**Kick-off memo: robot-loaded microcentrifuge**

Automated laboratories want to spin small samples without anyone at the bench. We will build a microcentrifuge that a robot arm loads from above and a PC commands. Volume is 150 a year.

**Work**
- 24 snap-cap microtubes, 11 x 38 mm, 2 ml, with liquid up to 1.2 kg/l.
- 13,000 rpm, and at least 16,000 g at the tube's tip, within 30 s of starting.
- The pellet must form at the tip, and the robot must find every tube upright.
- Tubes are handed over one at a time at one fixed point, within 1 mm, the next within 4 s. The gripper needs a clear opening 45 mm across.
- The machine gives and closes access itself, within 5 s each way. Staff open it fully by hand for cleaning, and may push the open cover with 50 N.

**Limits**
- At most 460 wide, 460 deep and 300 mm high, over everything that sticks out. At most 32 kg.
- 230 V, 460 W at steady full speed.
- Chamber air no more than 15 K above the room, without refrigeration.
- Spilled samples must not reach the electrics.

**Safety**
- IEC 61010-2-020: a burst rotor stays inside, and no access to a fast rotor.
- The cell's stop button must cut every drive without software.
- With the power off, staff must get samples out with a common hand tool.

**Interfaces**
- IEC 60320 C14 mains inlet; nine-pin RS-232; four-way M12 stop socket.
- The cell's table has four M6 posts, 190 x 295 mm apart, and two 6 mm dowels, 230 mm apart, in line with the front posts.

**Means**
We have sheet-metal, machining, welding and coating shops, and regular suppliers of castings, mouldings, extrusions, springs, rubber, circuit boards, motors and standard parts.

---

**What the brief comes down to**

At 13,000 rpm the shaft turns at 1,361 rad/s. 16,000 g then needs a radius of 16,000 x 9.81 / 1,361² = 85 mm. The hard cases are the pull of a full tube's holder, the energy of a burst, the heat of air drag, and a robot that reaches into a machine with a fast rotor.

**Tubes that stand for the robot and lie down for the spin**

1. *Swinging buckets.* A fixed-angle rotor is simpler, but its tubes lean and pellet on the wall. Each tube gets a bucket on two trunnions: upright at rest, level at speed.
2. *Radius.* A bucket is 18 mm across its trunnions. 24 of them need a pivot radius of 9 / tan 7.5° = 68 mm; I take 70. The tube's tip hangs 27 mm lower, so it spins at 97 mm, in 18,300 g.
3. *Pull.* A full bucket of about 10 g, centred near 78 mm, pulls 0.010 x 0.078 x 1,361² = 1,450 N. Each 7.9 mm trunnion bears 725 N on about 11.3 mm², or 64 MPa. Buckets and rotor are 7075-T6. The trunnions' roots, rounded to R0.5 on a thin wall, are the most stressed place: an estimated 220 MPa, still to be tested.
4. *Hoop.* A ring above the slots stops the buckets level and shares their pull. If it took all of it, the tension would be 24 x 1,450 / 2π = 5.5 kN on 73 mm², or 76 MPa, besides about 42 MPa from its own spin.
5. *Seats.* They lean inward by 55°, so their lips hold a bucket down while its tube is drawn. Tipped to that lean, the bucket lifts out.
6. *Windshield.* A spun 0.8 mm aluminium shell shuts the buckets off from the chamber's air and catches leaks.

**One small door instead of a powered lid**

7. A powered lid would have to lift 11.5 N m, and would stand some 575 mm above the bench in the robot's way. Instead, a 50 mm port lies over one bucket position and the spindle brings the tubes to it.
8. A stainless hatch slides 60 mm in two acetal guides, driven by a 30 mm crank and a 70 mm link. Both ends are dead centres, so pushing the hatch can't turn the motor. Half a turn at 8 rpm takes 3.75 s.

**Spindle: direct, and its own indexer**

9. A belt would add bearings, and its stretch would spoil the indexing. A frameless induction motor sits directly under the rotor, in turned aluminium shields on three rubber mounts. A 4,096-step encoder gives 0.11 mm a step at the pivots, so no second motor is needed.
10. The rotor sits on a 1:5 cone. Two drive pins, 3 and 4 mm, let it fit only one way round, which keeps bucket numbers true. Undoing its nut against a circlip lifts it off.
11. The bearings are a 6003 above and a 6001 below, greased and preloaded by a wave spring.

**What each axis needs and has**

| Axis | Needs | Has |
|---|---|---|
| Spindle | about 0.2 N m of air drag | 0.22 rated, 0.34 N m peak |
| Hatch | 10 N | 12 N at the crank's worst angle, from 0.4 N m |
| Lock | about 0.3 N m, for some 33 N at the hooks from seal and hinge friction | 1.5 N m |
| Lid, shut | 11.5 N m of weight | 10 N m of spring, 6 N m of friction |

**Keeping a burst, a spill and a hand apart**

12. *Guard.* The turning parts hold about ½ x 0.0047 x 1,361² = 4.4 kJ. A 5 mm S355 ring stands close round the bowl on four pillars and weighs 2.3 kg. Case walls and rear panel of 5 mm would add about 7 kg. A 3 mm collar under the lid overlaps the ring by 8.5 mm, so there is no straight way to the seam.
13. *Lock.* A spring bolt would leave the user to press down the seal. A gearmotor turns two claws that draw the lid down 4 mm and end concentric with their shaft, so the lid's pull can't open them. A 5 mm hex key through the left wall turns the same shaft.
14. *Stop circuit.* It is wired, not programmed. The cell's button feeds all of it. Lid, lock and hatch switches act on the mains relay and the converter's enable line. Two independent speed monitors release the hatch and lock motors only under 120 rpm, which is 1.3 m/s at the rim.
15. *Spills.* The deck is a sealed tray that drains outward under the hinges. A rubber sleeve and a lipped cover close the bowl round the motor.

**Heat**

16. Drag puts 0.2 x 1,361 = 272 W into the chamber. The rotor pumps an estimated 17 l/s of room air through the lid, which warms by 272 / (0.017 x 1.2 x 1,005) = 13 K. The motor has a finned jacket and a fan of its own.

**Making 150 a year**

- Case, lid, brackets: laser-cut and folded steel, mostly 1.5 to 3 mm, welded where tight, powder-coated or galvanised. This volume doesn't pay for large press or moulding tools.
- Bowl and windshield: spun on simple formers.
- Shaft, shields, jacket, buckets, small rings: turned from bar or tube. The shaft's seats and cone are ground between centres; each shield's bearing seat and stator register are cut in one chucking.
- Rotor: turned, then indexed on the mill for slots and seats, and anodised.
- Motor sleeve: moulded rubber, since its fold and groove can't be cut from sheet.
- Boards: three, for supply and stop circuit, converter, and control.
- Bought: motor kit, bearings, encoder, sensors, two gearmotors, counterbalanced hinges, switches, fans, filter, choke, brake resistor, connectors, screws.

**Wiring**

Mains passes inlet, switch and filter to the supply board, then relay and choke to the converter. Ribbons join the boards. No other lead's plug fits a socket of the stop circuit. The lid's harness rises through one grommet inside the hinge line, with a slack loop and a ten-way plug, so the lid comes off with its shell closed.

**Assembly and service**

1. Fit nuts, standoffs, feet, mains parts and boards to the base.
2. Build the motor on the bench; set it on its mounts; add fan, pillars and guard ring.
3. Fit the lock in the housing, lower the housing on, screw it from below, and plug in its leads through the deck's opening.
4. Lay the gasket; fit bowl, seals, sleeve and motor cover.
5. Join rotor, windshield and magnet ring, balance them, seat them, and hang in the buckets.
6. Build the lid, plug it in and hinge it on.
7. Close the back with the rear panel, which carries the sockets and draws off for service.

**Check against the brief**

| Target | Verdict |
|---|---|
| 24 tubes, upright, pellet at the tip | met by geometry; the greased buckets' return to upright is to be tested |
| 13,000 rpm | to be tested; torque margin over drag is only about 10 %, with bearing friction not yet counted. If that uses it up, the motor must be stronger |
| 16,000 g | met by geometry at 13,000 rpm: 18,300 g |
| 30 s run-up | estimated 25 s at peak torque; to be tested |
| 1 mm, next tube in 4 s | to be tested, with the motor on rubber |
| 45 mm opening | met: 50 mm |
| Access in 5 s | met: 3.75 s at rated speed |
| 50 N on the open lid | to be tested on the hinges' stops, and only when anchored: about 34 N would lift the rear feet |
| 460 x 460 x 300 mm | met: 410 x 410 x 269 |
| 32 kg | met by estimate: about 29 kg, to be weighed; the 27 kg specified is too low and must be corrected |
| 230 V, 460 W | estimated 2.2 A x 230 V x 0.76 = 385 W, but 506 VA; to be measured |
| 15 K | estimated 13 K; to be tested |
| Spills | deck and bowl sealed by design; to be tested. The port's ring clears the hatch by 0.5 mm, so a drop there can reach the lid's light barriers and hatch switch: they still need a drip guard |
| IEC 61010-2-020 | burst and interlocks to be tested |
| Cell's stop, wired | met by the circuit's layout; to be tested with the interlocks |
| Opening without power | by 5 mm hex key; the torque to turn the lock's gearbox backward is to be measured |
| Inlet, sockets, table | types and spacings met; the two 6 mm dowel holes have no play, so one must become a slot and the other get a toleranced fit |

Still open:
- Snap caps must lie with their hinges inward or outward, never sideways. The buyer must say whether the robot can place them so.
- Rotor and buckets retire after 50,000 runs, a life that a fatigue test must first bear out.

**A hatch that can pinch**

Near its dead centre the hatch pushes harder, about 43 N with 1 mm to go, even with the motor held to its rated torque. With 5 mm to go it can catch a finger against the port's rim with about 31 N at the motor's peak of 0.6 N m, so it must back off when blocked. That isn't in the model yet, which only limits the motor to 0.4 A. Once the closing hatch is under way, the control board must take any current above the motor's rated 3 W / 12 V = 0.25 A as a block, and run the hatch back open. That current gives 0.4 N m, or about 20 N with 5 mm to go. The back-off is to be programmed and tested before release.

design.py (build123d, millimetres) builds the pieces and their assembly, and ends with product, the parts list, where each made piece names the folder of its shop programs. Its other words: bodies: what moves as one, the first standing still; joins: how the copies of a body hold; joints: a tree, each at 0 in the pose drawn; holds_by: the pair that keeps a setting, or hand, or load; flexible: thin and springy; stops: copies that meet at the end of a range; loops: pins that close a linkage; cables: drawn only; order: each copy with the way it comes from, and how far; show: about six seconds of the product at work; prop: only held or worked on; bends: pressed aside as the other moves; yearly: how many are made in a year; spec: the ratings, loads, sizes and flows of such a product; turn: leaves its place by turning; aside: pushed off its place meanwhile; drives: what moves each axis; tools: tool points with their payload. Part 1 of 4:

FILE: design.py
"""Robot-loaded microcentrifuge: 24 swing-out places, 13,000 rpm, powered hatch and lid lock.

The origin is on the bench under the spindle. The hinged face looks toward -y.
"""

from math import asin, cos, degrees, radians, sin, sqrt, tan

from build123d import *


# ---------------------------------------------------------------- sizes

# Case
WIDTH, DEPTH, HEIGHT = 410, 355, 267
CORNER_CUT = 88
FRONT = -161
REAR, SIDE = FRONT + DEPTH, WIDTH / 2
SEAM_Z, SEAM_GAP = 224.5, 2
WALL_TOP = SEAM_Z - SEAM_GAP / 2
WALL_T, WALL_BEND = 2, 2
RETURN_FLANGE = 22
FIT_GAP = 0.5
WELD_GAP = 0.1

# Clearance holes, and the holes of pressed-in nuts and standoffs, by thread size
CLEAR = {2: 2.4, 3: 3.4, 4: 4.5, 5: 5.5, 6: 6.6}
PITCH = {2: 0.4, 3: 0.5, 4: 0.7, 5: 0.8, 6: 1, 8: 1.25}
CLINCH_HOLE = {3: 4.2, 4: 5.4, 6: 8.7}
STANDOFF_HOLE = {3: 4.2, 4: 7.1}

# Base plate, feet and housing tabs
FOOT_D, FOOT_H = 30, 26
FEET = [(-78, -96), (78, -96), (-150, 162), (150, 162)]
BASE_T = 3
FLOOR = FOOT_H + BASE_T
AIR_SLOT_W, AIR_SLOT_R, AIR_SLOT_L, AIR_SLOTS = 5, 38, 28, 12
NOISE_SLOT_R, NOISE_SLOT_ARC = 85, 66
TAB_W, TAB_LEG, TAB_HOLE, TAB_Y = 30, 24, 15, 152
BASE_STUDS = [(-122, 156), (-100, 134)]
# The robot's cell holds the base on four M6 posts, and finds it by two dowels
ANCHORS = [(s * 95, y) for s in (-1, 1) for y in (-135, 160)]
DOWELS, DOWEL_D = [(s * 115, -135) for s in (-1, 1)], 6

# Deck and rear panel. With the walls and the rear rail the deck is a tight tray, which drains outward under the hinges
DECK_Z, DECK_T = 215, 3
DECK_TOP = DECK_Z + DECK_T
DECK_HOLE_D = 251
DECK_STUD = (-165, 70)
RAIL_H, RAIL_DRIP, SILL, SEALING_WASHER = 34, 7, (75, 9), (4.3, 12, 1.5)
GROMMET = (0, -149)
GROMMET_HOLE, GROMMET_BORE, GROMMET_COLLAR, HARNESS, WIRE = 11, 7, 3, 4.2, 2.4
CLIP_PAD, CLIP_REACH, CLIP_BORE, LOOP_X, LOOP_Z = 13, 10, 4.4, 75, (130, 170, 198)
PANEL_T, PANEL_BEND, PANEL_FOOT, PANEL_RELIEF = 1.5, 1.5, 26, 6
PANEL_W, PANEL_H = WIDTH - 10, WALL_TOP - WALL_T - WALL_BEND - FIT_GAP - FLOOR
PANEL_Y, DOORWAY = REAR + PANEL_T, WIDTH - 2 * RETURN_FLANGE
PANEL_SCREWS = [(s * (SIDE - 15), z) for s in (-1, 1) for z in (55, 130, 205)]
PANEL_LIP_SCREWS = [(s * 40, 198) for s in (-1, 1)]
PANEL_FOOT_SCREWS = [(x, PANEL_Y - 16) for x in (-100, -45, 70)]
PANEL_STUDS = [(-112, 88), (-92, 88)]
INLET_AT, INLET_CUT, INLET_PITCH = (-150, 85), (28, 32), 40  # IEC 60320 C14
MAINS_SWITCH_AT, MAINS_SWITCH_CUT = (-150, 135), (19.4, 13.1)
SERIAL_AT, SERIAL_CUT, SERIAL_PITCH = (-15, 95), (18.5, 10), 25  # nine-pin D-sub
KEY_AT, KEY_D, KEY_FLATS = (35, 95), 19, 17
CELL_STOP_AT, CELL_STOP_D, CELL_STOP_FLATS, CELL_STOP_DEPTH = (-55, 95), 16, 15, 12  # M12 panel socket, IEC 61076-2-101
FAN_AT, FAN_SIZE, FAN_T, FAN_PITCH = (138, 105), 80, 25, 71.5
GRILLE_SLOT, GRILLE_PITCH, GRILLE_R = 4, 6.5, 37

# Bowl, seal and guard ring
BOWL_Z, BOWL_T, BOWL_R, BOWL_RIM_R, BOWL_HOLE_R = 135, 1, 120, 140, 70
BOWL_CORNER, BOWL_LIP = 20, 3
GASKET_R, GASKET_T, GASKET_GAP = 126, 3, 2
RIM_TOP = DECK_TOP + GASKET_GAP + BOWL_T
BOWL_H = RIM_TOP - BOWL_Z
BOWL_SCREW_R, BOWL_SCREWS = 136, 6
BOWL_STUD = (-58, 58)
SEAL_R, SEAL_W, SEAL_H, SEAL_VENT = 128, 8, 7.5, 80
GUARD_Z, GUARD_R, GUARD_T, GUARD_SEAM = 140, 125, 5, 0.5
GUARD_H = DECK_Z - FIT_GAP - GUARD_Z
LUG_Z, LUG_W, LUG_END = 147, 26, 154
PILLAR_R, PILLAR_D, PILLAR_THREAD = 144, 16, 14
PILLAR_H = LUG_Z - FLOOR
DIAGONALS = (45, 135, 225, 315)

# Motor
DAMPER_D, DAMPER_H, DAMPER_R, DAMPER_PEG = 25, 20, 64, 8
DAMPER_ANGLES = (90, 210, 330)
MOTOR_Z = FLOOR + DAMPER_H
FLANGE_D, FLANGE_T, SHIELD_D, SHIELD_BORE, REGISTER = 148, 8, 108, 84, 4
STATOR_D, STATOR_BORE, STACK, WINDING_H, AIR_GAP = 90, 50, 50, 12, 0.3
LOWER_BEARING, UPPER_BEARING = (12, 28, 8), (17, 35, 10)  # 6001 and 6003
BEARING_PRESS, CAGE_PRESS, SEAT_PLAY = 0.006, 0.04, 0.01  # k5 on the shaft, a shrink fit, H6 in the shields
LOWER_LIP, WAVE_H, LOWER_H = 3, 1.5, 30
LOWER_BEARING_Z = MOTOR_Z + LOWER_LIP
LOWER_FLOOR = LOWER_LIP + LOWER_BEARING[2]
STACK_Z = MOTOR_Z + LOWER_H - REGISTER
UPPER_Z = STACK_Z + STACK - REGISTER
UPPER_ROOF, UPPER_H, BOSS_D, BOSS_H, BOSS_HOLE = 20, 27, 44, 33.5, 26
UPPER_BEARING_Z, MOTOR_TOP = UPPER_Z + UPPER_ROOF, UPPER_Z + UPPER_H
TIE_R, TIE_THREAD = 49.5, 11
VENT_D, VENT_R, INTAKE_Z, INTAKES = 10, 33, 10, 8
FINS, FIN_T, FIN_GAP, JACKET_PRESS = 8, 1.5, 4, 0.08
JACKET_H = FINS * FIN_T + (FINS - 1) * FIN_GAP
JACKET_Z = STACK_Z + (STACK - JACKET_H) / 2
FIN_NOTCH_W, FIN_NOTCHES = 18, (*DAMPER_ANGLES, 150, 270, 0)  # for the dampers' nuts, the earth screw, the imbalance sensor and the phase lead
LEAD_NOTCH_W, LEAD_NOTCH_DEPTH = 5, 14
MOTOR_FAN_R, MOTOR_FAN_ANGLE, MOTOR_FAN_SIZE, MOTOR_FAN_PITCH = 80, 305, 60, 50
MOTOR_FAN_Z = JACKET_Z + JACKET_H / 2
FAN_STAND_W, FAN_STAND_FOOT, FAN_STAND_HOLES = 44, 18, [(-10, -14), (-10, 14)]
LEAD_HOLE_D, LEAD_HOLE_Z = 11, 17
MOTOR_EARTH = (-56, 33)
ENCODER_D, ENCODER_H, ENCODER_PITCH = 38, 15, 46
SENSOR_HOLES, SENSOR_ENDS, SENSOR_W, SENSOR_H, SENSOR_SEAT, SENSOR_PEG_DEPTH = (33, 41), (23.5, 52.5), 10, 6, 3.5, 3
SHAFT_Z, STUB_D, CAGE_SEAT_D, COLLAR_D, CONE_D, SHAFT_THREAD = 37, 8, 20, 22, 16, 8
DISC_Z, ENCODER_SET_H = SHAFT_Z + 1, 2
DRIVER_Z, DRIVER_D, DRIVER_H, DRIVE_PIN_R = 156, 34, 7, 12.5
DRIVE_PINS, DRIVE_PIN_L = [(DRIVE_PIN_R, 4), (-DRIVE_PIN_R, 3)], 20
DRIVER_FLAT, DRIVER_FLAT_L, DRIVER_SET_L = 7.5, 5, 8
CONE_Z, CONE_H, CONE_TAPER = 164, 25, 1 / 5
CONE_TIP_D = CONE_D - CONE_H * CONE_TAPER
SHAFT_TOP = 200  # the drive pins stand 4 deep in the rotor before its nut meets the thread
RELIEF_W, RELIEF_D = 2.5, 6.2
COVER_D, COVER_H, COVER_ROOF, COVER_ROOM, COVER_HOLE, COVER_SKIRT = 118, 9, 2, 88, 37, 5
COVER_LIP_D, COVER_LIP_H = 42, 2
SENSOR_ROOM, COUNTERSINK_D = (20, SENSOR_W + 4, 4), 9
SLEEVE_T, SLEEVE_WEB, SLEEVE_LIP, SLEEVE_SQUEEZE = 2, 1.5, 2.5, 0.4
TROUGH_Z, FOLD_R, FOLD_Z = 4.5, 62.5, 10
IMBALANCE_GAP, IMBALANCE_Z = 4, 126
BRACKET_X, BRACKET_Y, BRACKET_W, BRACKET_FOOT = SENSOR_H / 2, -94, 32, 26
BRACKET_SCREWS = [(20, BRACKET_Y + s * 8) for s in (-1, 1)]

# Rotor and buckets
PLACES, PIVOT_R, PIVOT_Z, TIP_R = 24, 70, 200, 98
TUBE_BORE, TUBE_DEPTH, TUBE_L = 11.5, 38.5, 38  # 1.5 and 2 ml microtubes, 11 x 38
WELL_D, WELL_DEPTH = 3, 1  # the last of that depth, for the tube's moulding pip
CAP_D, CAP_H, CAP_HINGE, CAP_TAB, CAP_HINGE_W = 13, 2.5, 11, 8.5, 4  # their snap caps
BUCKET_D, BUCKET_FLOOR, BUCKET_FLATS, BUCKET_TIP_D = 13.2, 1, 13.4, 3
BUCKET_COLLAR_D, BUCKET_TAPER_D, BUCKET_COLLAR_H, BUCKET_COLLAR_ENDS = 18, 17, 8, (-6, 5.5)
TRUNNION_D, TRUNNION_ROOT, NOTCH_W, NOTCH_DEPTH = 7.9, 0.5, 6, 4
BUCKET_DROP = TIP_R - PIVOT_R
BUCKET_MOUTH = TUBE_DEPTH - BUCKET_DROP
TUBE_SEAT = WELL_DEPTH - BUCKET_DROP
SLOT_W, SLOT_CORNER, STOP_GAP = 13.6, 1, 0.05
SLOT_R = PIVOT_R + (SLOT_W - BUCKET_D) / 2 - STOP_GAP
SEAT_W, SEAT_LEAN, SEAT_RELIEF_W, SEAT_RELIEF_HALF = 8, 55, 12, 2.8
CAP_ROOM_R, CAP_ROOM_DEPTH, CAP_ROOM_CORNER = (24, 62), 12, 4
WIND_T, WIND_BEND, WIND_BOND = 0.8, 31, 0.2
ROTOR_R, HOOP_R, HUB_D, HUB_STEP, HUB_H = PIVOT_R + WIND_BEND - WIND_BOND, 79, 36, 5, 28
SKIRT_R, ARM_R, LIP_R = (46, 72), 86, 70.5
PIVOT_H = PIVOT_Z - CONE_Z
SKIRT_H, HUB_TOP, ARM_H, ROTOR_H, HOOP_H = PIVOT_H - 19, PIVOT_H + 2, PIVOT_H + 5.5, PIVOT_H + 10, PIVOT_H + BUCKET_D / 2 + STOP_GAP
WIND_Z, WIND_H = CONE_Z + HUB_STEP - WIND_T, ROTOR_H - HUB_STEP + WIND_T
DRIVE_HOLE_DEPTH, RING_THREAD = 13, 8
MAGNET_RING_D, MAGNET_RING_H, MAGNET_R, MAGNETS, MAGNET_D, MAGNET_H = 62, 7.8, 25, 6, 6, 3
MAGNET_RING_Z = WIND_Z - MAGNET_RING_H
MAGNET_SEAT = (MAGNET_D + 0.1, MAGNET_H + 0.2)
NUT_D, NUT_FLANGE, NUT_H, NUT_FLATS = 24, 4, 13, 13
NUT_BORE, CIRCLIP_GROOVE, CIRCLIP_Z = 25, (26.2, 1.3), HUB_H + NUT_FLANGE + 0.5  # DIN 472 25 x 1.2

# Lid
LID_T, SKIRT_T, LID_EDGE = 2, 1.5, 1.5
LID_Z = SEAM_Z + SEAM_GAP / 2
SKIRT_DROP, LID_CORNER = HEIGHT - LID_T - LID_Z, WALL_BEND + WALL_T
BACK_L, BACK_T = DOORWAY - 2 * WELD_GAP, 3
PORT = (0, -PIVOT_R)
PORT_D, PORT_HOLE, PORT_RING_D, PORT_RING_H, PORT_RING_DEPTH = 50, 56, 64, 2, 6.5
GLASS_D, GLASS_RIM_D, GLASS_RIM_H, GLASS_DEPTH = 25, 28, 1, 4
BEZEL_D, BEZEL_H = 31, 2
GLASS_HOLE = GLASS_D + 0.4
HINGE_X, HINGE_L, HINGE_D, KNUCKLE_L, HINGE_NOTCH = 69, 66, 18, 34, 10.5
HINGE_Y = FRONT - 1
HINGE_PIN_D, HINGE_PIN_SUNK = 8, 1
LID_OPENS = 100
LEAF_T, LEAF_L, LEAF_ROOT, LEAF_HOLE, LEAF_PITCH = 4, 25, 10, 17.5, 44
PLATE_Z, PLATE_T = 226.5, 2
PLATE_TOP = PLATE_Z + PLATE_T
POST_D, POST_THREAD, POST_H = 10, 9, HEIGHT - LID_T - PLATE_TOP
POSTS = [(s * x, y) for s in (-1, 1) for x, y in ((HINGE_X, -128), (70, 0), (186, -40), (180, 170), (42, 160))]
LID_STUD = (-75, -70)
LID_COLLAR_Z, LID_COLLAR_R, LID_COLLAR_T = 206, 111, 3
LID_COLLAR_H = PLATE_Z - LID_COLLAR_Z
# The rotor draws room air through the lid's back and down round the sight glass, and drives it out between the rim seals
LOUVRE_W, LOUVRE_H, LOUVRE_PITCH, LOUVRES, LOUVRE_X = 4, 26, 10, 8, 120
AIR_HOLE_D, AIR_HOLE_R, AIR_HOLES = 12, 26, 8
HANDLE_Z, HANDLE_PITCH, HANDLE_OUT, HANDLE_D = 238, 128, 45, 10
# The lid unplugs over the deck's grommet; a window in its plate gives the fingers room
WINDOW_W, WINDOW_Y = 44, -137
SHELF_W, SHELF_H, SHELF_REACH, SHELF_FOOT = 32, 14.5, 20, 16
SHELF_TOP = PLATE_TOP + SHELF_H + WALL_T
LID_PLUG, LID_PLUG_PITCH, LID_SOCKET_UP, LID_SOCKET_DOWN = (16, 8, 8), 3, 7, 10  # ten ways in two rows

# Hatch
CRANK_R, LINK_L, HATCH_PIN_X = 30, 70, 38
STROKE = 2 * CRANK_R
CRANK = (HATCH_PIN_X + LINK_L + CRANK_R, PORT[1])
HATCH_Z, HATCH_T, HATCH_W, HATCH_HALF, HATCH_TAIL_W, HATCH_END = 258.5, 1.5, 66, 30, 56, 48
CARRIER_Z, CARRIER_T, CARRIER_X, CARRIER_W = 251.5, 2, (-52, 122), 92
CARRIER_TOP = CARRIER_Z + CARRIER_T
SLEEVE_D, SLEEVE_SPIGOT = 58, 54
GUIDE_X, GUIDE_W, GUIDE_H, GUIDE_Y, GUIDE_HOLE_Y = (-40, 100), 16, 8.5, 29.5, 39.5
GUIDE_HOLES = (-32, 92)
GROOVE_W, GROOVE_DEPTH, GROOVE_CORNER = 2, 3.8, 0.8
BARRIERS = [(-HATCH_HALF, 17, 180), (HATCH_END + STROKE, -17, 0)]
BARRIER_SCREW, BARRIER_PEG, PEG_HOLE = (7, -7), (7, 0), 2.2
LINK_W, LINK_T, PIN_D, PIN_L = 12, 2, 4, 2.5  # DIN 923 M3 shoulder screws
CRANK_HUB_D, CRANK_H = 18, 6
GEAR_SHAFT_D, GEAR_SHAFT_FLAT = 6, 2.5
LINK_EYE, CRANK_BORE = PIN_D + 0.03, GEAR_SHAFT_D + 0.02
HATCH_GEARBOX = (32, 46, 21.5)
HATCH_MOTOR_HOLES = [(x, y) for x in (-9, 9) for y in (-9, 19)]
HATCH_SWITCH_Y, HATCH_SPACER_L = -6, 2.5
LID_CLIPS = [(106, -30, 0), (-56, -76, 0), (78, -116, 90)]

# Lid lock
LOCK_Y, LOCK_Z, HOOK_X = 161, 178, 76
HOOK_T, HOOK_BEND, HOOK_W, HOOK_FOOT, HOOK_HOLES = 2.5, 4, 28, 24, [(-7, -16), (7, -16)]
HOOK_TIP, HOOK_BAR, HOOK_EYE = 11.5, 17, (12, 10)
HOOK_SLOT, HOOK_SLOT_CORNER, KERB_W, KERB_H = (32, 11), 2, 3, 3
CLAW_T, CLAW_HUB_R, CLAW_R, CLAW_SEAT_R, CLAW_DRAW = 8, 10.5, 25, 17.15, 4
CLAW_BACK, CLAW_ROOT, CLAW_SEAT_END, CLAW_TIP, CLAW_SET = -165, -112, -70, -5, -138
CLAW_COUNTERBORE, LOCK_FLAT_L = 9, 7
LOCK_FRAME_X, LOCK_FRAME_W, LOCK_FRAME_H, LOCK_SETTING = 94, 46, 80, 2
LOCK_SCREWS = [(s * 40, LOCK_Y + t * 14) for s in (-1, 1) for t in (-1, 1)]
LOCK_SHAFT_D, LOCK_SHAFT_X, LOCK_FLAT, LOCK_TURN = 12, (-198, 112), 5.5, 180
CAM_X, CAM_D, LOBE_D, LOBE_R, LOBE_ANGLE, STOP_R, STOP_D = -100.5, 33, 8, 17, 90, 12, 4
BUSH_D, BUSH_LIP_D, BUSH_FLANGE_D, BUSH_RIM = 13.2, 13.8, 15, 0.6
KEY_FLATS_AF, KEY_DEPTH, KEY_HOLE_D = 5, 7, 8  # 5 mm hexagon key, ISO 2936
KEY_PILOT, KEY_PILOT_DEPTH = KEY_FLATS_AF + 0.1, KEY_DEPTH + 3
COUPLING_D, COUPLING_DEPTH, COUPLING_SET_X = GEAR_SHAFT_D + 0.1, 14, (102.5, 108)
LOCK_MOTOR_D, LOCK_MOTOR_R, LOCK_SPACER_L = 36, 14, 20
SWITCH_PITCH, SWITCH_T, SWITCH_REACH, SWITCH_ROLLER, SWITCH_TAG = 9.5, 6.4, 16, 8, 8  # subminiature microswitch
LID_SWITCH_Z, SWITCH_TRAVEL, LEVER_BITE = LOCK_Z + HOOK_TIP + 1.5, 2, 0.6

# Boards and mains parts
BOARD_T, BOARD_Z, BOARD_EDGE, BOARD_CORNER, BOARD_HOLE = 1.6, 44, 5, 2, 3.2
POWER_BOARD, CONTROL_BOARD = (105, 150), (160, 70)
SUPPLY_AT, CONVERTER_AT, CONTROL_AT = (-142.5, 3), (142.5, 3), (0, 128)
SPREADER, SPREADER_SCREWS = (70, 110, 6), [(x, y) for x in (-27, 27) for y in (-47, 47)]
MODULE, MODULE_AT, MODULE_PITCH, MODULE_ACCESS = (22, 44.4, 5.4), (0.85, 0.1), 39.3, 7  # SDIP-25L; its body lies off the middle of its leads
MODULE_PINS, MODULE_PIN_HOLE = [(-12.6, y) for y in (-20.5, -15.8, -11.1, -6.4, 0.1, 6.6, 11.3, 16, 20.7)], 1.5
FILTER_AT, FILTER_PITCH = (-150, 110), 52
CHOKE_AT, CHOKE_PITCH, CHOKE_CORE = (-42, -118), 78, (66, 23, 56)  # EI 66 laminations
CHOKE_COIL_TOP = CHOKE_CORE[2] - CHOKE_CORE[0] / 6
RESISTOR_AT, RESISTOR_L, RESISTOR_LUGS, RESISTOR_HOLES = (145, 126), 65, 88, [(-17.5, 18.5), (17.5, -18.5)]
TAG_T, TAG_L, TAG_W, TOOTHED_T = 0.8, 17, 7.4, 0.5
# Length, width, height of the socket, and height with the plug
SIGNAL_WAYS, SENSOR_WAYS = (2, 3, 4, 5, 6, 8), (2, 6)
PLUGS = {**{f"Signal plug {n}": (2.5 * n + 2.4, 5.8, 7, 9.8) for n in SIGNAL_WAYS},  # JST XH
         **{f"Sensor plug {n}": (2 * n + 1.9, 4.5, 6, 8) for n in SENSOR_WAYS},  # JST PH
         **{f"Ribbon plug {n}": (1.27 * n + 7.6, 8.9, 9, 15) for n in (10, 16)},  # IEC 60603-13
         **{f"Power plug {n}": (7.62 * n, 8.6, 12, 22) for n in (2, 3)},
         "Winding plug": (7.9, 8.5, 9.4, 16.5)}  # JST VH
WINDING_PITCH, WINDING_PIN_HOLE = 3.96, 1.7
# Sockets on each board: kind, x, y, angle. No other lead's plug fits a socket of the stop circuit.
SUPPLY_SOCKETS = {
    "mains in": ("Power plug 2", -30, 66, 0), "mains out": ("Power plug 2", -30, -66, 0),
    "control": ("Ribbon plug 16", 20, 66, 0), "converter": ("Ribbon plug 10", 20, -66, 0),
    "fan": ("Signal plug 2", 45, 59, 90), "stop": ("Signal plug 5", 45, 46, 90), "cut-out": ("Signal plug 4", 45, 30.5, 90),
    "lock": ("Signal plug 6", 45, 13, 90), "speed": ("Sensor plug 2", 45, -15, 90),
    "imbalance": ("Signal plug 3", 45, -28, 90), "hatch": ("Signal plug 8", 45, -46, 90), "motor fan": ("Signal plug 2", 37, -66, 90)}
CONVERTER_SOCKETS = {
    "mains": ("Power plug 2", -25, -66, 0), "motor": ("Power plug 3", -43, 14, 90), "brake": ("Power plug 2", -25, 66, 0),
    "supply": ("Ribbon plug 10", 26, -66, 0), "encoder": ("Sensor plug 6", 8, -63, 90), "winding": ("Winding plug", 32, 67, 0)}
CONTROL_SOCKETS = {
    "supply": ("Ribbon plug 16", -52, -26, 0), "service": ("Ribbon plug 10", -18, -26, 0),
    "serial": ("Signal plug 3", 52, 27, 0), "key": ("Signal plug 2", 64, 27, 0)}

# ---------------------------------------------------------------- helpers

UP = (Align.CENTER, Align.CENTER, Align.MIN)
DOWN = (Align.CENTER, Align.CENTER, Align.MAX)
FLIP = Rot(180, 0, 0)


def polar(r, angle):
    return (r * cos(radians(angle)), r * sin(radians(angle)))


def shifted(at, points):
    return [(at[0] + x, at[1] + y) for x, y in points]


def outline(corners, plane=Plane.XY):
    """A sketch through corners (u, v); a third number rounds that corner, or chamfers it if negative."""
    turning = sum(a[0] * b[1] - a[1] * b[0] for a, b in zip(corners, corners[1:] + corners[:1]))
    with BuildSketch(plane) as sketch:
        Polygon(*[c[:2] for c in (corners if turning > 0 else corners[::-1])], align=None)
        for u, v, size in (c for c in corners if len(c) > 2):
            corner = sketch.vertices().sort_by_distance((u, v, 0))[0]
            fillet(corner, size) if size > 0 else chamfer(corner, -size)
    return sketch.sketch


def folded(path, t, r, plane=Plane.XY):
    """The section of a sheet, t thick to the left of path, with bends of inside radius r."""
    points = [Vector(p) for p in path]
    ways = [(b - a).normalized() for a, b in zip(points, points[1:])]
    near, far = [], []
    for p, a, b in zip(points, ways[:1] + ways, ways + ways[-1:]):
        q = p + (a + b).rotate(Axis.Z, 90) * (t / (1 + a.dot(b)))
        turn = a.cross(b).Z
        radii = [(), ()] if abs(turn) < 1e-6 else [(r + t,), (r,)] if turn > 0 else [(r,), (r + t,)]
        near.append((p.X, p.Y, *radii[0]))
        far.append((q.X, q.Y, *radii[1]))
    return outline(near + far[::-1], plane)


def plan(inset=0, rear=None):
    """The six corners of the case, anticlockwise from the rear left."""
    side, front, slant = SIDE - inset, FRONT + inset, inset * tan(radians(22.5))
    x, y, back = SIDE - CORNER_CUT - slant, FRONT + CORNER_CUT + slant, rear or REAR - inset
    return [(-side, back), (-side, y), (-x, front), (x, front), (side, y), (side, back)]


def holes(points, d, plane=Plane.XY, depth=None):
    """Holes in the piece being built: through, or drilled to depth below the plane."""
    with Locations(plane), Locations(*points):
        if depth is None:
            Cylinder(d / 2, 2 * WIDTH, mode=Mode.SUBTRACT)
        else:
            Cylinder(d / 2, depth, align=DOWN, mode=Mode.SUBTRACT)


def drilled(points, d, depth, plane):
    """Blind holes that end in the drill's point."""
    with Locations(plane), Locations(*points):
        add(drill_shape(d, d, depth, depth), mode=Mode.SUBTRACT)


def tapped(points, d, depth, plane):
    """Blind threads, drilled three pitches deeper."""
    with Locations(plane), Locations(*points):
        add(drill_shape(d, d - PITCH[d], depth, depth + 3 * PITCH[d]), mode=Mode.SUBTRACT)


def drill_shape(d, core, depth, core_depth):
    steps = [(d / 2, -depth), (core / 2, -depth)] if core < d else []
    with BuildPart() as hole:
        revolve(outline([(0, 0), (d / 2, 0), *steps, (core / 2, -core_depth), (0, -core_depth - point(core))], Plane.XZ))
    return hole.part


def point(d):
    """The height of a drill's point."""
    return d / 2 / tan(radians(59))


def facing(origin, z, x=None):
    return Plane(origin, x_dir=x, z_dir=z)


def top(z):
    return Plane.XY.offset(z)


def under(z):
    """A face that looks down; its x is the piece's x, and its y the piece's -y."""
    return facing((0, 0, z), (0, 0, -1), (1, 0, 0))


def ball_way(d, half, rise):
    """The room of a ball mill that runs along y, to half on each side of the origin."""
    with BuildPart() as way:
        with BuildSketch():
            SlotCenterToCenter(2 * half, d, rotation=90)
            split(bisect_by=Plane.YZ)
        revolve(axis=Axis.Y, revolution_arc=180)
        with BuildSketch():
            SlotCenterToCenter(2 * half, d, rotation=90)
        extrude(amount=rise)
    return way.part


def board_holes(size):
    """Mounting holes in the corners and the middles of the long sides."""
    x, y = size[0] / 2 - BOARD_EDGE, size[1] / 2 - BOARD_EDGE
    middle = [(0, -y), (0, y)] if x > y else [(-x, -3), (x, -3)]
    return [(-x, -y), (x, -y), (-x, y), (x, y), *middle]


# ---------------------------------------------------------------- patterns

INSIDE = plan(WALL_T)
WALL_PATH = [(RETURN_FLANGE - SIDE, REAR), *plan(), (SIDE - RETURN_FLANGE, REAR)]
TAB_PLACES = [Pos(0, INSIDE[2][1]),
              *[Pos(s * (INSIDE[3][0] + INSIDE[4][0]) / 2, (INSIDE[3][1] + INSIDE[4][1]) / 2) * Rot(0, 0, s * 45) for s in (-1, 1)],
              *[Pos(s * INSIDE[5][0], TAB_Y) * Rot(0, 0, s * 90) for s in (-1, 1)]]
TAB_SCREWS = [tuple((place * Pos(0, TAB_HOLE)).position)[:2] for place in TAB_PLACES]
HINGES = [-HINGE_X, HINGE_X]
LEAF_HOLES = [(s * LEAF_PITCH / 2, LEAF_HOLE) for s in (-1, 1)]
HINGE_SCREWS = [p for x in HINGES for p in shifted((x, HINGE_Y), LEAF_HOLES)]
HOOKS = [(-HOOK_X, LOCK_Y), (HOOK_X, LOCK_Y)]
HOOK_SCREWS = [p for at in HOOKS for p in shifted(at, HOOK_HOLES)]
PILLARS = [polar(PILLAR_R, a) for a in DIAGONALS]
DAMPERS = [polar(DAMPER_R, a) for a in DAMPER_ANGLES]
DAMPER_PEGS = [shifted(polar(DAMPER_R, a), [polar(DAMPER_PEG, a + 90)])[0] for a in DAMPER_ANGLES]
TIES = [polar(TIE_R, a) for a in DIAGONALS]
VENTS = [polar(VENT_R, a) for a in DIAGONALS]
ENCODER_SCREWS = [(s * ENCODER_PITCH / 2, 0) for s in (-1, 1)]
COVER_SCREWS = [(0, s * TIE_R) for s in (-1, 1)]
SENSOR_SCREWS = [(-r, 0) for r in SENSOR_HOLES]
SENSOR_LEAD = (-TIE_R, 0)
RIM_SCREWS = [polar(BOWL_SCREW_R, 360 / BOWL_SCREWS * k) for k in range(BOWL_SCREWS)]
MAGNET_SEATS = [polar(MAGNET_R, 360 / MAGNETS * k) for k in range(MAGNETS)]
RING_SCREWS = [polar(MAGNET_R, 360 / MAGNETS * (k + 0.5)) for k in range(MAGNETS)]
DRIVER_SETS = (90, 270)
BUCKET_ANGLES = [-90 + 360 / PLACES * k for k in range(PLACES)]
FAN_STAND = Rot(0, 0, MOTOR_FAN_ANGLE) * Pos(MOTOR_FAN_R + FAN_T, 0, FLOOR)
FAN_STAND_SCREWS = [tuple((FAN_STAND * Pos(*p)).position)[:2] for p in FAN_STAND_HOLES]
BOARD_SCREWS = [*shifted(SUPPLY_AT, board_holes(POWER_BOARD)), *shifted(CONVERTER_AT, board_holes(POWER_BOARD)), *shifted(CONTROL_AT, board_holes(CONTROL_BOARD))]
MODULE_SCREWS = shifted(MODULE_AT, [(0, s * MODULE_PITCH / 2) for s in (-1, 1)])
UNIT_SCREWS = [*shifted(FILTER_AT, [(0, s * FILTER_PITCH / 2) for s in (-1, 1)]), *shifted(CHOKE_AT, [(s * CHOKE_PITCH / 2, 0) for s in (-1, 1)])]
RESISTOR_SCREWS = shifted(RESISTOR_AT, RESISTOR_HOLES)
BASE_NUTS = [*UNIT_SCREWS, *RESISTOR_SCREWS, *BRACKET_SCREWS]
INLET_SCREWS = shifted(INLET_AT, [(s * INLET_PITCH / 2, 0) for s in (-1, 1)])
SERIAL_SCREWS = shifted(SERIAL_AT, [(s * SERIAL_PITCH / 2, 0) for s in (-1, 1)])
FAN_HOLES, MOTOR_FAN_HOLES = [[(s * pitch / 2, t * pitch / 2) for s in (-1, 1) for t in (-1, 1)] for pitch in (FAN_PITCH, MOTOR_FAN_PITCH)]
GUIDE_SCREWS = [(x, s * GUIDE_HOLE_Y) for s in (-1, 1) for x in GUIDE_HOLES]
BARRIER_PLACES = [Pos(x, y) * Rot(0, 0, a) for x, y, a in BARRIERS]
BARRIER_SCREWS, BARRIER_PEGS = [[tuple((place * Pos(*p)).position)[:2] for place in BARRIER_PLACES] for p in (BARRIER_SCREW, BARRIER_PEG)]
LOCK_MOTOR_HOLES = [polar(LOCK_MOTOR_R, a) for a in DIAGONALS]
SWITCH_HOLES = [(s * SWITCH_PITCH / 2, 0) for s in (-1, 1)]
CHEEK_X = LOCK_FRAME_X - WALL_T
LOCK_FLATS = [CAM_X, -HOOK_X, HOOK_X]
# A microswitch's origin is between its holes; its lever's crown is at (SWITCH_ROLLER, SWITCH_REACH), and it trips at half its travel.
# The hook trips the lid switch 3.3 before the lid is shut, within the claws' draw; the cam trips the lock switch at 160 degrees, with the claws seated.
LID_SWITCH = facing((SWITCH_T / 2 - CHEEK_X, LOCK_Y - HOOK_T / 2 - SWITCH_REACH + SWITCH_TRAVEL, LID_SWITCH_Z + SWITCH_ROLLER), (1, 0, 0), (0, 0, -1))
LOCK_SWITCH = facing((-LOCK_FRAME_X - SWITCH_T / 2, LOCK_Y - SWITCH_ROLLER, LOCK_Z - LOBE_R - LOBE_D / 2 - SWITCH_REACH + SWITCH_TRAVEL), (1, 0, 0), (0, 1, 0))
# The hatch's edge presses its switch when it is shut.
HATCH_SWITCH = facing((SWITCH_TRAVEL - HATCH_HALF - SWITCH_REACH, PORT[1] + HATCH_SWITCH_Y, CARRIER_TOP + HATCH_SPACER_L + SWITCH_T / 2), (0, 0, 1), (0, -1, 0))
HATCH_SWITCH_SCREWS = [tuple(HATCH_SWITCH.from_local_coords(p))[:2] for p in SWITCH_HOLES]
SWITCH_SCREWS = [tuple(switch.from_local_coords(p)) for switch in (LID_SWITCH, LOCK_SWITCH) for p in SWITCH_HOLES]
# A Hall sensor faces a magnet in the motor's side; 2.5 g of imbalance sways it by about 0.4 on the way up to speed.
IMBALANCE_SENSOR = facing((BRACKET_X, SENSOR_ENDS[0] - SHIELD_D / 2 - IMBALANCE_GAP, IMBALANCE_Z), (-1, 0, 0), (0, 1, 0))
IMBALANCE_HOLES = [tuple(IMBALANCE_SENSOR.from_local_coords(p)) for p in SENSOR_SCREWS]
INTAKE_ANGLES = [360 / INTAKES * (k + 0.5) for k in range(INTAKES)]

# ---------------------------------------------------------------- turned outlines: (radius, height), anticlockwise

PILLAR = [(0, 0), (PILLAR_D / 2, 0, -0.5), (PILLAR_D / 2, PILLAR_H, -0.5), (0, PILLAR_H)]
POST = [(0, 0), (POST_D / 2, 0, -0.5), (POST_D / 2, POST_H, -0.5), (0, POST_H)]
LOWER_SEAT_R, UPPER_SEAT_R = [(bearing[1] + SEAT_PLAY) / 2 for bearing in (LOWER_BEARING, UPPER_BEARING)]
LOWER_SHIELD = [
    (10, 0), (FLANGE_D / 2, 0, -0.5), (FLANGE_D / 2, FLANGE_T, -0.5), (SHIELD_D / 2, FLANGE_T, 1), (SHIELD_D / 2, LOWER_H, -0.5),
    (STATOR_D / 2, LOWER_H, -0.5), (STATOR_D / 2, LOWER_H - REGISTER), (SHIELD_BORE / 2, LOWER_H - REGISTER), (SHIELD_BORE / 2, LOWER_FLOOR, 2),
    (LOWER_SEAT_R, LOWER_FLOOR, -0.5), (LOWER_SEAT_R, LOWER_LIP), (10, LOWER_LIP)]
UPPER_SEAT = UPPER_ROOF + UPPER_BEARING[2] + WAVE_H
UPPER_SHIELD = [
    (STATOR_D / 2, 0, -0.5), (SHIELD_D / 2, 0, -0.5), (SHIELD_D / 2, UPPER_H, -1), (BOSS_D / 2, UPPER_H, 0.5), (BOSS_D / 2, BOSS_H, -0.5),
    (BOSS_HOLE / 2, BOSS_H), (BOSS_HOLE / 2, UPPER_SEAT), (UPPER_SEAT_R, UPPER_SEAT), (UPPER_SEAT_R, UPPER_ROOF, -0.5),
    (SHIELD_BORE / 2, UPPER_ROOF, 2), (SHIELD_BORE / 2, REGISTER), (STATOR_D / 2, REGISTER)]
JACKET_R = (STATOR_D - JACKET_PRESS) / 2
JACKET = [(JACKET_R, 0, -0.5), (FLANGE_D / 2, 0), (FLANGE_D / 2, JACKET_H), (JACKET_R, JACKET_H, -0.5)]
FIN_GROOVES = [FIN_T + k * (FIN_T + FIN_GAP) for k in range(FINS - 1)]
SHAFT_STEPS = [  # diameter, and the height at which it ends
    (STUB_D, LOWER_BEARING_Z - 1), (LOWER_BEARING[0] + BEARING_PRESS, MOTOR_Z + LOWER_FLOOR), (CONE_D, STACK_Z), (CAGE_SEAT_D + CAGE_PRESS, STACK_Z + STACK),
    (COLLAR_D, UPPER_BEARING_Z), (UPPER_BEARING[0] + BEARING_PRESS, DRIVER_Z), (CONE_D, CONE_Z)]
RELIEF_Z = CONE_Z + CONE_H - SHAFT_Z


def shaft_outline(stock=0.0):
    """The motor shaft; stock is left on the seats and the cone for grinding."""
    corners, z, last = [(0, 0)], 0, 0
    for k, (d, end) in enumerate(SHAFT_STEPS):
        r, rising = d / 2 + stock * (k not in (2, 4)), k < SHAFT_STEPS.index((COLLAR_D, UPPER_BEARING_Z))
        corners += [(r, z, -0.4) if d > last else (r, z), (r, end - SHAFT_Z) if rising or end == CONE_Z else (r, end - SHAFT_Z, -0.3)]
        z, last = end - SHAFT_Z, d
    length = SHAFT_TOP - SHAFT_Z
    return corners + [(CONE_TIP_D / 2 + stock, RELIEF_Z), (SHAFT_THREAD / 2, RELIEF_Z), (SHAFT_THREAD / 2, length, -0.9), (0, length)]


DRIVER_BORE, PIN_PRESS, PIN_PLAY = CONE_D + 0.02, 0.02, 0.1
DRIVER = [(DRIVER_BORE / 2, 0, -0.4), (DRIVER_D / 2, 0, -0.5), (DRIVER_D / 2, DRIVER_H, -0.5), (DRIVER_BORE / 2, DRIVER_H, -0.4)]
ROTOR = [
    (CONE_D / 2, 0), (HUB_D / 2, 0, -0.5), (HUB_D / 2, HUB_STEP), (MAGNET_RING_D / 2, HUB_STEP), (SKIRT_R[0], SKIRT_H, 5), (SKIRT_R[1], SKIRT_H, 8), (ARM_R, HOOP_H, 3),
    (ROTOR_R, HOOP_H, -0.5), (ROTOR_R, ROTOR_H, -0.5), (HOOP_R, ROTOR_H, -0.5), (HOOP_R, ARM_H, 2), (LIP_R, ARM_H), (LIP_R - ARM_H + HUB_TOP, HUB_TOP),
    (NUT_BORE / 2, HUB_TOP, -1), (NUT_BORE / 2, HUB_H), (CONE_TIP_D / 2, HUB_H), (CONE_TIP_D / 2, CONE_H)]
CAP_ROOM_H = PIVOT_H - CAP_ROOM_DEPTH
CAP_ROOM = [(CAP_ROOM_R[0], CAP_ROOM_H, CAP_ROOM_CORNER), (CAP_ROOM_R[1], CAP_ROOM_H, CAP_ROOM_CORNER), (CAP_ROOM_R[1], ROTOR_H), (CAP_ROOM_R[0], ROTOR_H)]
WIND_HOLE, WIND_R = HUB_D + 0.2, PIVOT_R + WIND_BEND
WINDSHIELD = [(WIND_HOLE / 2, 0), (WIND_R + WIND_T, 0, WIND_BEND + WIND_T), (WIND_R + WIND_T, WIND_H), (WIND_R, WIND_H), (WIND_R, WIND_T, WIND_BEND), (WIND_HOLE / 2, WIND_T)]
BUCKET_BOTTOM = -BUCKET_DROP - BUCKET_FLOOR
BUCKET = [
    (0, BUCKET_BOTTOM), (BUCKET_TIP_D / 2, BUCKET_BOTTOM), (BUCKET_D / 2, BUCKET_BOTTOM + point(BUCKET_D - BUCKET_TIP_D), 3), (BUCKET_D / 2, BUCKET_COLLAR_ENDS[0]),
    (BUCKET_COLLAR_D / 2, -BUCKET_COLLAR_H / 2), (BUCKET_COLLAR_D / 2, 0), (BUCKET_TAPER_D / 2, BUCKET_COLLAR_H / 2), (BUCKET_D / 2, BUCKET_COLLAR_ENDS[1]),
    (BUCKET_D / 2, BUCKET_MOUTH), (TUBE_BORE / 2, BUCKET_MOUTH, -0.4), (TUBE_BORE / 2, TUBE_SEAT + point(TUBE_BORE)), (0, TUBE_SEAT)]
MAGNET_RING = [(HUB_D / 2 + 0.025, 0, -0.5), (MAGNET_RING_D / 2, 0, -0.5), (MAGNET_RING_D / 2, MAGNET_RING_H, -0.5), (HUB_D / 2 + 0.025, MAGNET_RING_H, -0.5)]
ROTOR_NUT = [(SHAFT_THREAD / 2, 0), (NUT_D / 2, 0, -0.5), (NUT_D / 2, NUT_FLANGE, -0.3), (8, NUT_FLANGE), (8, NUT_H, -1.2), (SHAFT_THREAD / 2, NUT_H)]
COLLAR_R, COLLAR_TOP = SHIELD_D / 2 + SLEEVE_T, MOTOR_TOP - BOWL_Z
GROOVE_R, FOOT_R = BOWL_HOLE_R + SLEEVE_SQUEEZE, BOWL_HOLE_R - SLEEVE_T
COVER = [
    (COLLAR_R - SLEEVE_SQUEEZE, -COVER_SKIRT, -1), (COVER_D / 2, -COVER_SKIRT, -0.5), (COVER_D / 2, COVER_H, 3),
    (COVER_LIP_D / 2, COVER_H), (COVER_LIP_D / 2, COVER_H + COVER_LIP_H), (COVER_HOLE / 2, COVER_H + COVER_LIP_H),
    (COVER_HOLE / 2, COVER_H - COVER_ROOF), (COVER_ROOM / 2, COVER_H - COVER_ROOF, 1), (COVER_ROOM / 2, 0, -0.5), (COLLAR_R - SLEEVE_SQUEEZE, 0)]
MOTOR_SLEEVE = [
    (SHIELD_D / 2, COLLAR_TOP), (SHIELD_D / 2, TROUGH_Z, 2), (FOLD_R, TROUGH_Z, 2), (FOLD_R, FOLD_Z, 2.5), (FOOT_R, FOLD_Z, 2.5), (FOOT_R, -SLEEVE_T, 0.5),
    (GROOVE_R + SLEEVE_LIP, -SLEEVE_T, 0.5), (GROOVE_R + SLEEVE_LIP, 0), (GROOVE_R, 0), (GROOVE_R, BOWL_T), (GROOVE_R + 2 * SLEEVE_LIP, BOWL_T),
    (GROOVE_R + 2 * SLEEVE_LIP, BOWL_T + SLEEVE_T, 1), (FOOT_R + SLEEVE_WEB, BOWL_T + SLEEVE_T, 1), (FOOT_R + SLEEVE_WEB, FOLD_Z + SLEEVE_WEB, 4),
    (FOLD_R - SLEEVE_WEB, FOLD_Z + SLEEVE_WEB, 4), (FOLD_R - SLEEVE_WEB, TROUGH_Z + SLEEVE_WEB, 0.5), (COLLAR_R, TROUGH_Z + SLEEVE_WEB, 0.5), (COLLAR_R, COLLAR_TOP)]
RING_R, RING_CATCH = PORT_HOLE / 2 - 0.1, -LID_T - 0.2
PORT_RING = [
    (PORT_D / 2, -PORT_RING_DEPTH, -0.3), (RING_R - 0.8, -PORT_RING_DEPTH), (RING_R + 0.45, RING_CATCH - 0.5), (RING_R + 0.45, RING_CATCH), (RING_R, RING_CATCH), (RING_R, 0),
    (PORT_RING_D / 2, 0), (PORT_RING_D / 2, PORT_RING_H, 1.5), (RING_R - 0.4, PORT_RING_H, 0.8), (RING_R - 1.4, -2), (PORT_D / 2, -3)]
SLEEVE_H = HATCH_Z - FIT_GAP - PLATE_Z
PORT_SLEEVE = [
    (PORT_D / 2, 0, -0.3), (SLEEVE_SPIGOT / 2 - 0.15, 0, -0.4), (SLEEVE_SPIGOT / 2 - 0.15, PLATE_T), (SLEEVE_D / 2, PLATE_T), (SLEEVE_D / 2, CARRIER_Z - PLATE_Z),
    (SLEEVE_SPIGOT / 2 - 0.15, CARRIER_Z - PLATE_Z), (SLEEVE_SPIGOT / 2 - 0.15, SLEEVE_H, -0.4), (PORT_D / 2, SLEEVE_H, -0.5)]
SIGHT_GLASS = [(0, -GLASS_DEPTH), (GLASS_D / 2, -GLASS_DEPTH, -0.5), (GLASS_D / 2, 0), (GLASS_RIM_D / 2, 0), (GLASS_RIM_D / 2, GLASS_RIM_H, -0.5), (0, GLASS_RIM_H)]
BEZEL_SEAT_R = GLASS_RIM_D / 2 + 0.05
GLASS_BEZEL = [(BEZEL_SEAT_R, 0), (BEZEL_D / 2, 0), (BEZEL_D / 2, BEZEL_H, 1), (GLASS_D / 2, BEZEL_H, -0.3), (GLASS_D / 2, GLASS_RIM_H), (BEZEL_SEAT_R, GLASS_RIM_H)]
JOURNAL_D = LOCK_SHAFT_D - 0.05
LOCK_SHAFT = [(0, LOCK_SHAFT_X[0]), (JOURNAL_D / 2, LOCK_SHAFT_X[0], -0.5), (JOURNAL_D / 2, LOCK_SHAFT_X[1], -0.5), (0, LOCK_SHAFT_X[1])]
BOWL_INSIDE = [(BOWL_HOLE_R, BOWL_T), (BOWL_R, BOWL_T), (BOWL_R, BOWL_H), (BOWL_RIM_R, BOWL_H)]

# ---------------------------------------------------------------- case


def make_base_plate():
    with BuildPart() as base:
        extrude(outline([(*p, 4) for p in plan(WALL_T + FIT_GAP)]), BASE_T)
        with BuildSketch():
            with PolarLocations(AIR_SLOT_R, AIR_SLOTS):
                SlotOverall(AIR_SLOT_L, AIR_SLOT_W)
            for angle in DAMPER_ANGLES:  # these let air in, and keep the motor's noise from the case
                SlotArc(Edge.make_circle(NOISE_SLOT_R, start_angle=angle - NOISE_SLOT_ARC / 2, end_angle=angle + NOISE_SLOT_ARC / 2), AIR_SLOT_W)
        extrude(amount=BASE_T, mode=Mode.SUBTRACT)
        holes(FEET + ANCHORS, CLINCH_HOLE[6])
        holes(DOWELS, DOWEL_D)
        holes(PILLARS + DAMPERS, CLEAR[6])
        holes(DAMPER_PEGS, CLEAR[3])
        holes(TAB_SCREWS + PANEL_FOOT_SCREWS + FAN_STAND_SCREWS + shifted(CONVERTER_AT, SPREADER_SCREWS), CLEAR[4])
        holes(BOARD_SCREWS, STANDOFF_HOLE[3])
        holes(BASE_NUTS, CLINCH_HOLE[4])
        holes(BASE_STUDS, 4)
    return base.part


def make_housing():
    with BuildPart() as housing:
        extrude(folded(WALL_PATH, WALL_T, WALL_BEND), WALL_TOP - FOOT_H)
        with Locations(*[(x, FRONT, SEAM_Z - HINGE_NOTCH - FOOT_H) for x in HINGES]):
            Box(HINGE_L + 2 * FIT_GAP, 4 * WALL_T, HINGE_D, align=UP, mode=Mode.SUBTRACT)
        holes([(-x, z - FOOT_H) for x, z in PANEL_SCREWS], CLINCH_HOLE[4], facing((0, REAR, 0), (0, 1, 0), (-1, 0, 0)), WALL_T)
        holes([(-LOCK_Y, LOCK_Z - FOOT_H)], KEY_HOLE_D, facing((-SIDE, 0, 0), (-1, 0, 0), (0, -1, 0)), WALL_T)  # emergency release
    return housing.part


def make_housing_tab():
    with BuildPart() as tab:
        extrude(folded([(0, TAB_LEG), (0, 0), (TAB_LEG, 0)], WALL_T, WALL_BEND, Plane.YZ), TAB_W / 2, both=True)
        fillet(tab.edges().filter_by(Axis.Z).group_by(Axis.Y)[-1], 4)
        holes([(0, TAB_HOLE)], CLINCH_HOLE[4])
    return tab.part


def make_deck():
    with BuildPart() as deck:
        extrude(outline([(*p, WALL_BEND) for p in plan(WALL_T + WELD_GAP)]), DECK_T)
        with BuildSketch():
            Circle(DECK_HOLE_D / 2)
            with Locations(*[(x, HINGE_Y) for x in HINGES]):
                Rectangle(HINGE_L + 2 * FIT_GAP, 2 * (LEAF_ROOT + FIT_GAP))
            with Locations(*HOOKS):
                RectangleRounded(*HOOK_SLOT, HOOK_SLOT_CORNER)
            with Locations(*LOCK_SCREWS):  # the slots set the lid switch's travel
                SlotCenterToCenter(LOCK_SETTING, CLEAR[4], rotation=90)
        extrude(amount=DECK_T, mode=Mode.SUBTRACT)
        holes(RIM_SCREWS, STANDOFF_HOLE[3])
        holes(HINGE_SCREWS, CLINCH_HOLE[4])
        holes([GROMMET], GROMMET_HOLE)
        holes([DECK_STUD], 4)
    return deck.part


def make_deck_rail():
    """It closes the tray across the doorway, as high as the walls. Its drip edge roofs the rear panel's lap."""
    with BuildPart() as rail:
        extrude(folded([(0, -RAIL_H), (0, -WALL_T), (RAIL_DRIP, -WALL_T)], WALL_T, WALL_BEND, Plane.YZ), DOORWAY / 2 - WELD_GAP, both=True)
        fillet(rail.edges().filter_by(Axis.Z).group_by(Axis.Y)[-1], 2)
        holes([(x, z - WALL_TOP) for x, z in PANEL_LIP_SCREWS], CLINCH_HOLE[4], Plane.XZ)
    return rail.part


def make_hinge_sill():
    """It floors the deck's notch under a hinge, and lies above the wall's notch, so what runs in there leaves the case."""
    with BuildPart() as sill:
        extrude(outline([(-SILL[0] / 2, 0), (SILL[0] / 2, 0), (SILL[0] / 2, SILL[1], 2), (-SILL[0] / 2, SILL[1], 2)]), WALL_T)
    return sill.part


def make_bowl_gasket():
    """Closed-cell EPDM sponge, drawn free. The bowl's rim is screwed down on the deck's standoffs, and squeezes it by a third."""
    with BuildPart() as gasket:
        with BuildSketch():
            Circle(BOWL_RIM_R)
            Circle(GASKET_R, mode=Mode.SUBTRACT)
            with PolarLocations(BOWL_RIM_R, BOWL_SCREWS):
                SlotCenterToCenter(2 * (BOWL_RIM_R - BOWL_SCREW_R), STANDOFF_HOLE[3] + FIT_GAP, mode=Mode.SUBTRACT)
        extrude(amount=GASKET_T)
    return gasket.part


def make_hook_kerb():
    """It keeps what is spilled on the deck out of the hook's slot."""
    with BuildPart() as kerb:
        with BuildSketch():
            RectangleRounded(*[size + 2 * KERB_W for size in HOOK_SLOT], HOOK_SLOT_CORNER + KERB_W)
            RectangleRounded(*HOOK_SLOT, HOOK_SLOT_CORNER, mode=Mode.SUBTRACT)
        extrude(amount=KERB_H)
    return kerb.part


def make_rear_panel():
    """It lies on the housing's flanges, and draws off backward with all that it carries."""

    def seen(points):
        return [(x, z - FLOOR) for x, z in points]

    with BuildPart() as panel:
        extrude(folded([(-PANEL_FOOT, 0), (0, 0), (0, PANEL_H)], PANEL_T, PANEL_BEND, Plane.YZ), DOORWAY / 2 - 2, both=True)
        with BuildSketch(Plane.XZ), Locations((0, PANEL_RELIEF)):
            RectangleRounded(PANEL_W, PANEL_H - PANEL_RELIEF, 3, align=(Align.CENTER, Align.MIN))
        extrude(amount=PANEL_T)
        with BuildSketch(Plane.XZ):
            with Locations(*seen([INLET_AT])):
                RectangleRounded(*INLET_CUT, 1)
            with Locations(*seen([MAINS_SWITCH_AT])):
                Rectangle(*MAINS_SWITCH_CUT)
            with Locations(*seen([SERIAL_AT])):
                RectangleRounded(*SERIAL_CUT, 2)
            for k in range(-5, 6):
                with Locations(*shifted(seen([FAN_AT])[0], [(0, k * GRILLE_PITCH)])):
                    SlotOverall(round(2 * sqrt(GRILLE_R**2 - (k * GRILLE_PITCH) ** 2)), GRILLE_SLOT)
        extrude(amount=PANEL_T, mode=Mode.SUBTRACT)
        for at, d, flats in ((KEY_AT, KEY_D, KEY_FLATS), (CELL_STOP_AT, CELL_STOP_D, CELL_STOP_FLATS)):
            with BuildSketch(Plane.XZ), Locations(*seen([at])):
                Circle(d / 2 + 0.1)
                Rectangle(flats + 0.2, 2 * d, mode=Mode.INTERSECT)
            extrude(amount=PANEL_T, mode=Mode.SUBTRACT)
        holes(seen(PANEL_STUDS), 4, Plane.XZ)
        holes(seen(INLET_SCREWS), CLINCH_HOLE[3], Plane.XZ)
        holes(seen(SERIAL_SCREWS), CLEAR[3], Plane.XZ)
        holes(seen(PANEL_SCREWS + PANEL_LIP_SCREWS + shifted(FAN_AT, FAN_HOLES)), CLEAR[4], Plane.XZ)
        holes(shifted((0, -PANEL_Y), PANEL_FOOT_SCREWS), CLINCH_HOLE[4], top(PANEL_T), PANEL_T)
    return panel.part


def rolled_ring(r, t, height):
    with BuildPart() as ring:
        with BuildSketch():
            Circle(r + t)
            Circle(r, mode=Mode.SUBTRACT)
            with Locations((0, r)):  # the root gap of the butt weld
                Rectangle(GUARD_SEAM, 4 * t, mode=Mode.SUBTRACT)
        extrude(amount=height)
    return ring.part


def make_guard_ring():
    return rolled_ring(GUARD_R, GUARD_T, GUARD_H)


def make_guard_lug():
    with BuildPart() as lug:
        with BuildSketch():
            add(outline([(GUARD_R, -LUG_W / 2), (LUG_END, -LUG_W / 2, 8), (LUG_END, LUG_W / 2, 8), (GUARD_R, LUG_W / 2)]))
            Circle(GUARD_R + GUARD_T + WELD_GAP, mode=Mode.SUBTRACT)
        extrude(amount=GUARD_T)
        holes([(PILLAR_R, 0)], CLEAR[6])
    return lug.part


def make_pillar():
    with BuildPart() as pillar:
        revolve(outline(PILLAR, Plane.XZ))
        tapped([(0, 0)], 6, PILLAR_THREAD, top(PILLAR_H))
        tapped([(0, 0)], 6, PILLAR_THREAD, under(0))
    return pillar.part


def make_bowl():
    (hole, floor), _, (wall, rim), (edge, _) = BOWL_INSIDE
    with BuildPart() as bowl:
        revolve(outline([(hole, 0), (wall + BOWL_T, 0, BOWL_CORNER + BOWL_T), (wall + BOWL_T, rim - BOWL_T, BOWL_LIP), (edge, rim - BOWL_T),
                         (edge, rim), (wall, rim, BOWL_LIP + BOWL_T), (wall, floor, BOWL_CORNER), (hole, floor)], Plane.XZ))
        holes(RIM_SCREWS, CLEAR[3])
    return bowl.part


# ---------------------------------------------------------------- motor


def wall_vents(z):
    """The holes round a shield's wall, by which air reaches the winding's head."""
    for angle in INTAKE_ANGLES:
        holes([(0, 0)], VENT_D, facing((*polar(SHIELD_D / 2, angle), z), (*polar(1, angle), 0)), SHIELD_D / 6)


def make_lower_shield():
    with BuildPart() as shield:
        revolve(outline(LOWER_SHIELD, Plane.XZ))
        holes(DAMPERS, CLEAR[6])
        holes(DAMPER_PEGS, CLEAR[3])
        holes(TIES, CLEAR[4])
        holes(VENTS, VENT_D)
        holes(ENCODER_SCREWS, 3)
        holes([MOTOR_EARTH], 4)
        holes([(0, LEAD_HOLE_Z)], LEAD_HOLE_D, Plane.YZ.offset(SHIELD_D / 2), SHIELD_D / 4)
        wall_vents(LEAD_HOLE_Z)
    return shield.part


def make_motor_jacket():
    """It is shrunk on the stator. With the motor's fan on its fins, 85 W of loss keep the shell about 30 K over the case's air."""
    with BuildPart() as jacket:
        revolve(outline(JACKET, Plane.XZ))
        with BuildSketch(Plane.XZ), Locations(*[(SHIELD_D / 2, z) for z in FIN_GROOVES]):
            Rectangle(FLANGE_D / 2, FIN_GAP, align=(Align.MIN, Align.MIN))
        revolve(mode=Mode.SUBTRACT)
        with BuildSketch(), Locations(*[Rot(0, 0, angle) for angle in FIN_NOTCHES]), Locations((FLANGE_D / 2, 0)):
            SlotCenterToCenter(FLANGE_D - 2 * DAMPER_R, FIN_NOTCH_W)
        extrude(amount=JACKET_H, mode=Mode.SUBTRACT)
        with BuildSketch(top(JACKET_H)), Locations((-FLANGE_D / 2, 0)):  # the way of the speed sensor's lead
            SlotCenterToCenter(FLANGE_D - 2 * TIE_R, LEAD_NOTCH_W)
        extrude(amount=-LEAD_NOTCH_DEPTH, mode=Mode.SUBTRACT)
        holes(TIES, CLEAR[4])
    return jacket.part


def make_fan_stand():
    middle, head = MOTOR_FAN_Z - FLOOR, MOTOR_FAN_SIZE + 4
    with BuildPart() as stand:
        extrude(folded([(-FAN_STAND_FOOT, 0), (WALL_T, 0), (WALL_T, middle)], WALL_T, WALL_BEND, Plane.XZ), FAN_STAND_W / 2, both=True)
        with BuildSketch(Plane.YZ), Locations((0, middle)):
            RectangleRounded(head, head, 4)
        extrude(amount=WALL_T)
        holes([(0, middle)], MOTOR_FAN_SIZE - 4, Plane.YZ)
        holes(shifted((0, middle), MOTOR_FAN_HOLES), CLINCH_HOLE[4], Plane.YZ)
        holes(FAN_STAND_HOLES, CLINCH_HOLE[4])
    return stand.part


def make_upper_shield():
    """Its roof is shut against the chamber. The stator's heat leaves by the jacket."""
    with BuildPart() as shield:
        revolve(outline(UPPER_SHIELD, Plane.XZ))
        tapped(TIES, 4, TIE_THREAD, under(0))
        tapped(COVER_SCREWS, 4, TIE_THREAD, top(UPPER_H))
        holes(SENSOR_SCREWS[:1], 3)
        drilled(SENSOR_SCREWS[1:], CLEAR[3], SENSOR_PEG_DEPTH, top(UPPER_H))
        holes([SENSOR_LEAD], CLEAR[4])
        wall_vents(INTAKE_Z)
        drilled([(0, IMBALANCE_Z - UPPER_Z)], *MAGNET_SEAT, Plane.XZ.offset(SHIELD_D / 2))
    return shield.part


def make_motor_shaft():
    with BuildPart() as shaft:
        revolve(outline(shaft_outline(), Plane.XZ))
        revolve(outline([(RELIEF_D / 2, RELIEF_Z), (CONE_D, RELIEF_Z), (CONE_D, RELIEF_Z + RELIEF_W), (RELIEF_D / 2, RELIEF_Z + RELIEF_W)], Plane.XZ), mode=Mode.SUBTRACT)
        with Locations(*[facing((*polar(DRIVER_FLAT, a), DRIVER_Z + DRIVER_H / 2 - SHAFT_Z), (*polar(1, a), 0), (0, 0, 1)) for a in DRIVER_SETS]):  # for the driver's set screws
            Box(DRIVER_FLAT_L, CONE_D, 2, align=UP, mode=Mode.SUBTRACT)
    return shaft.part
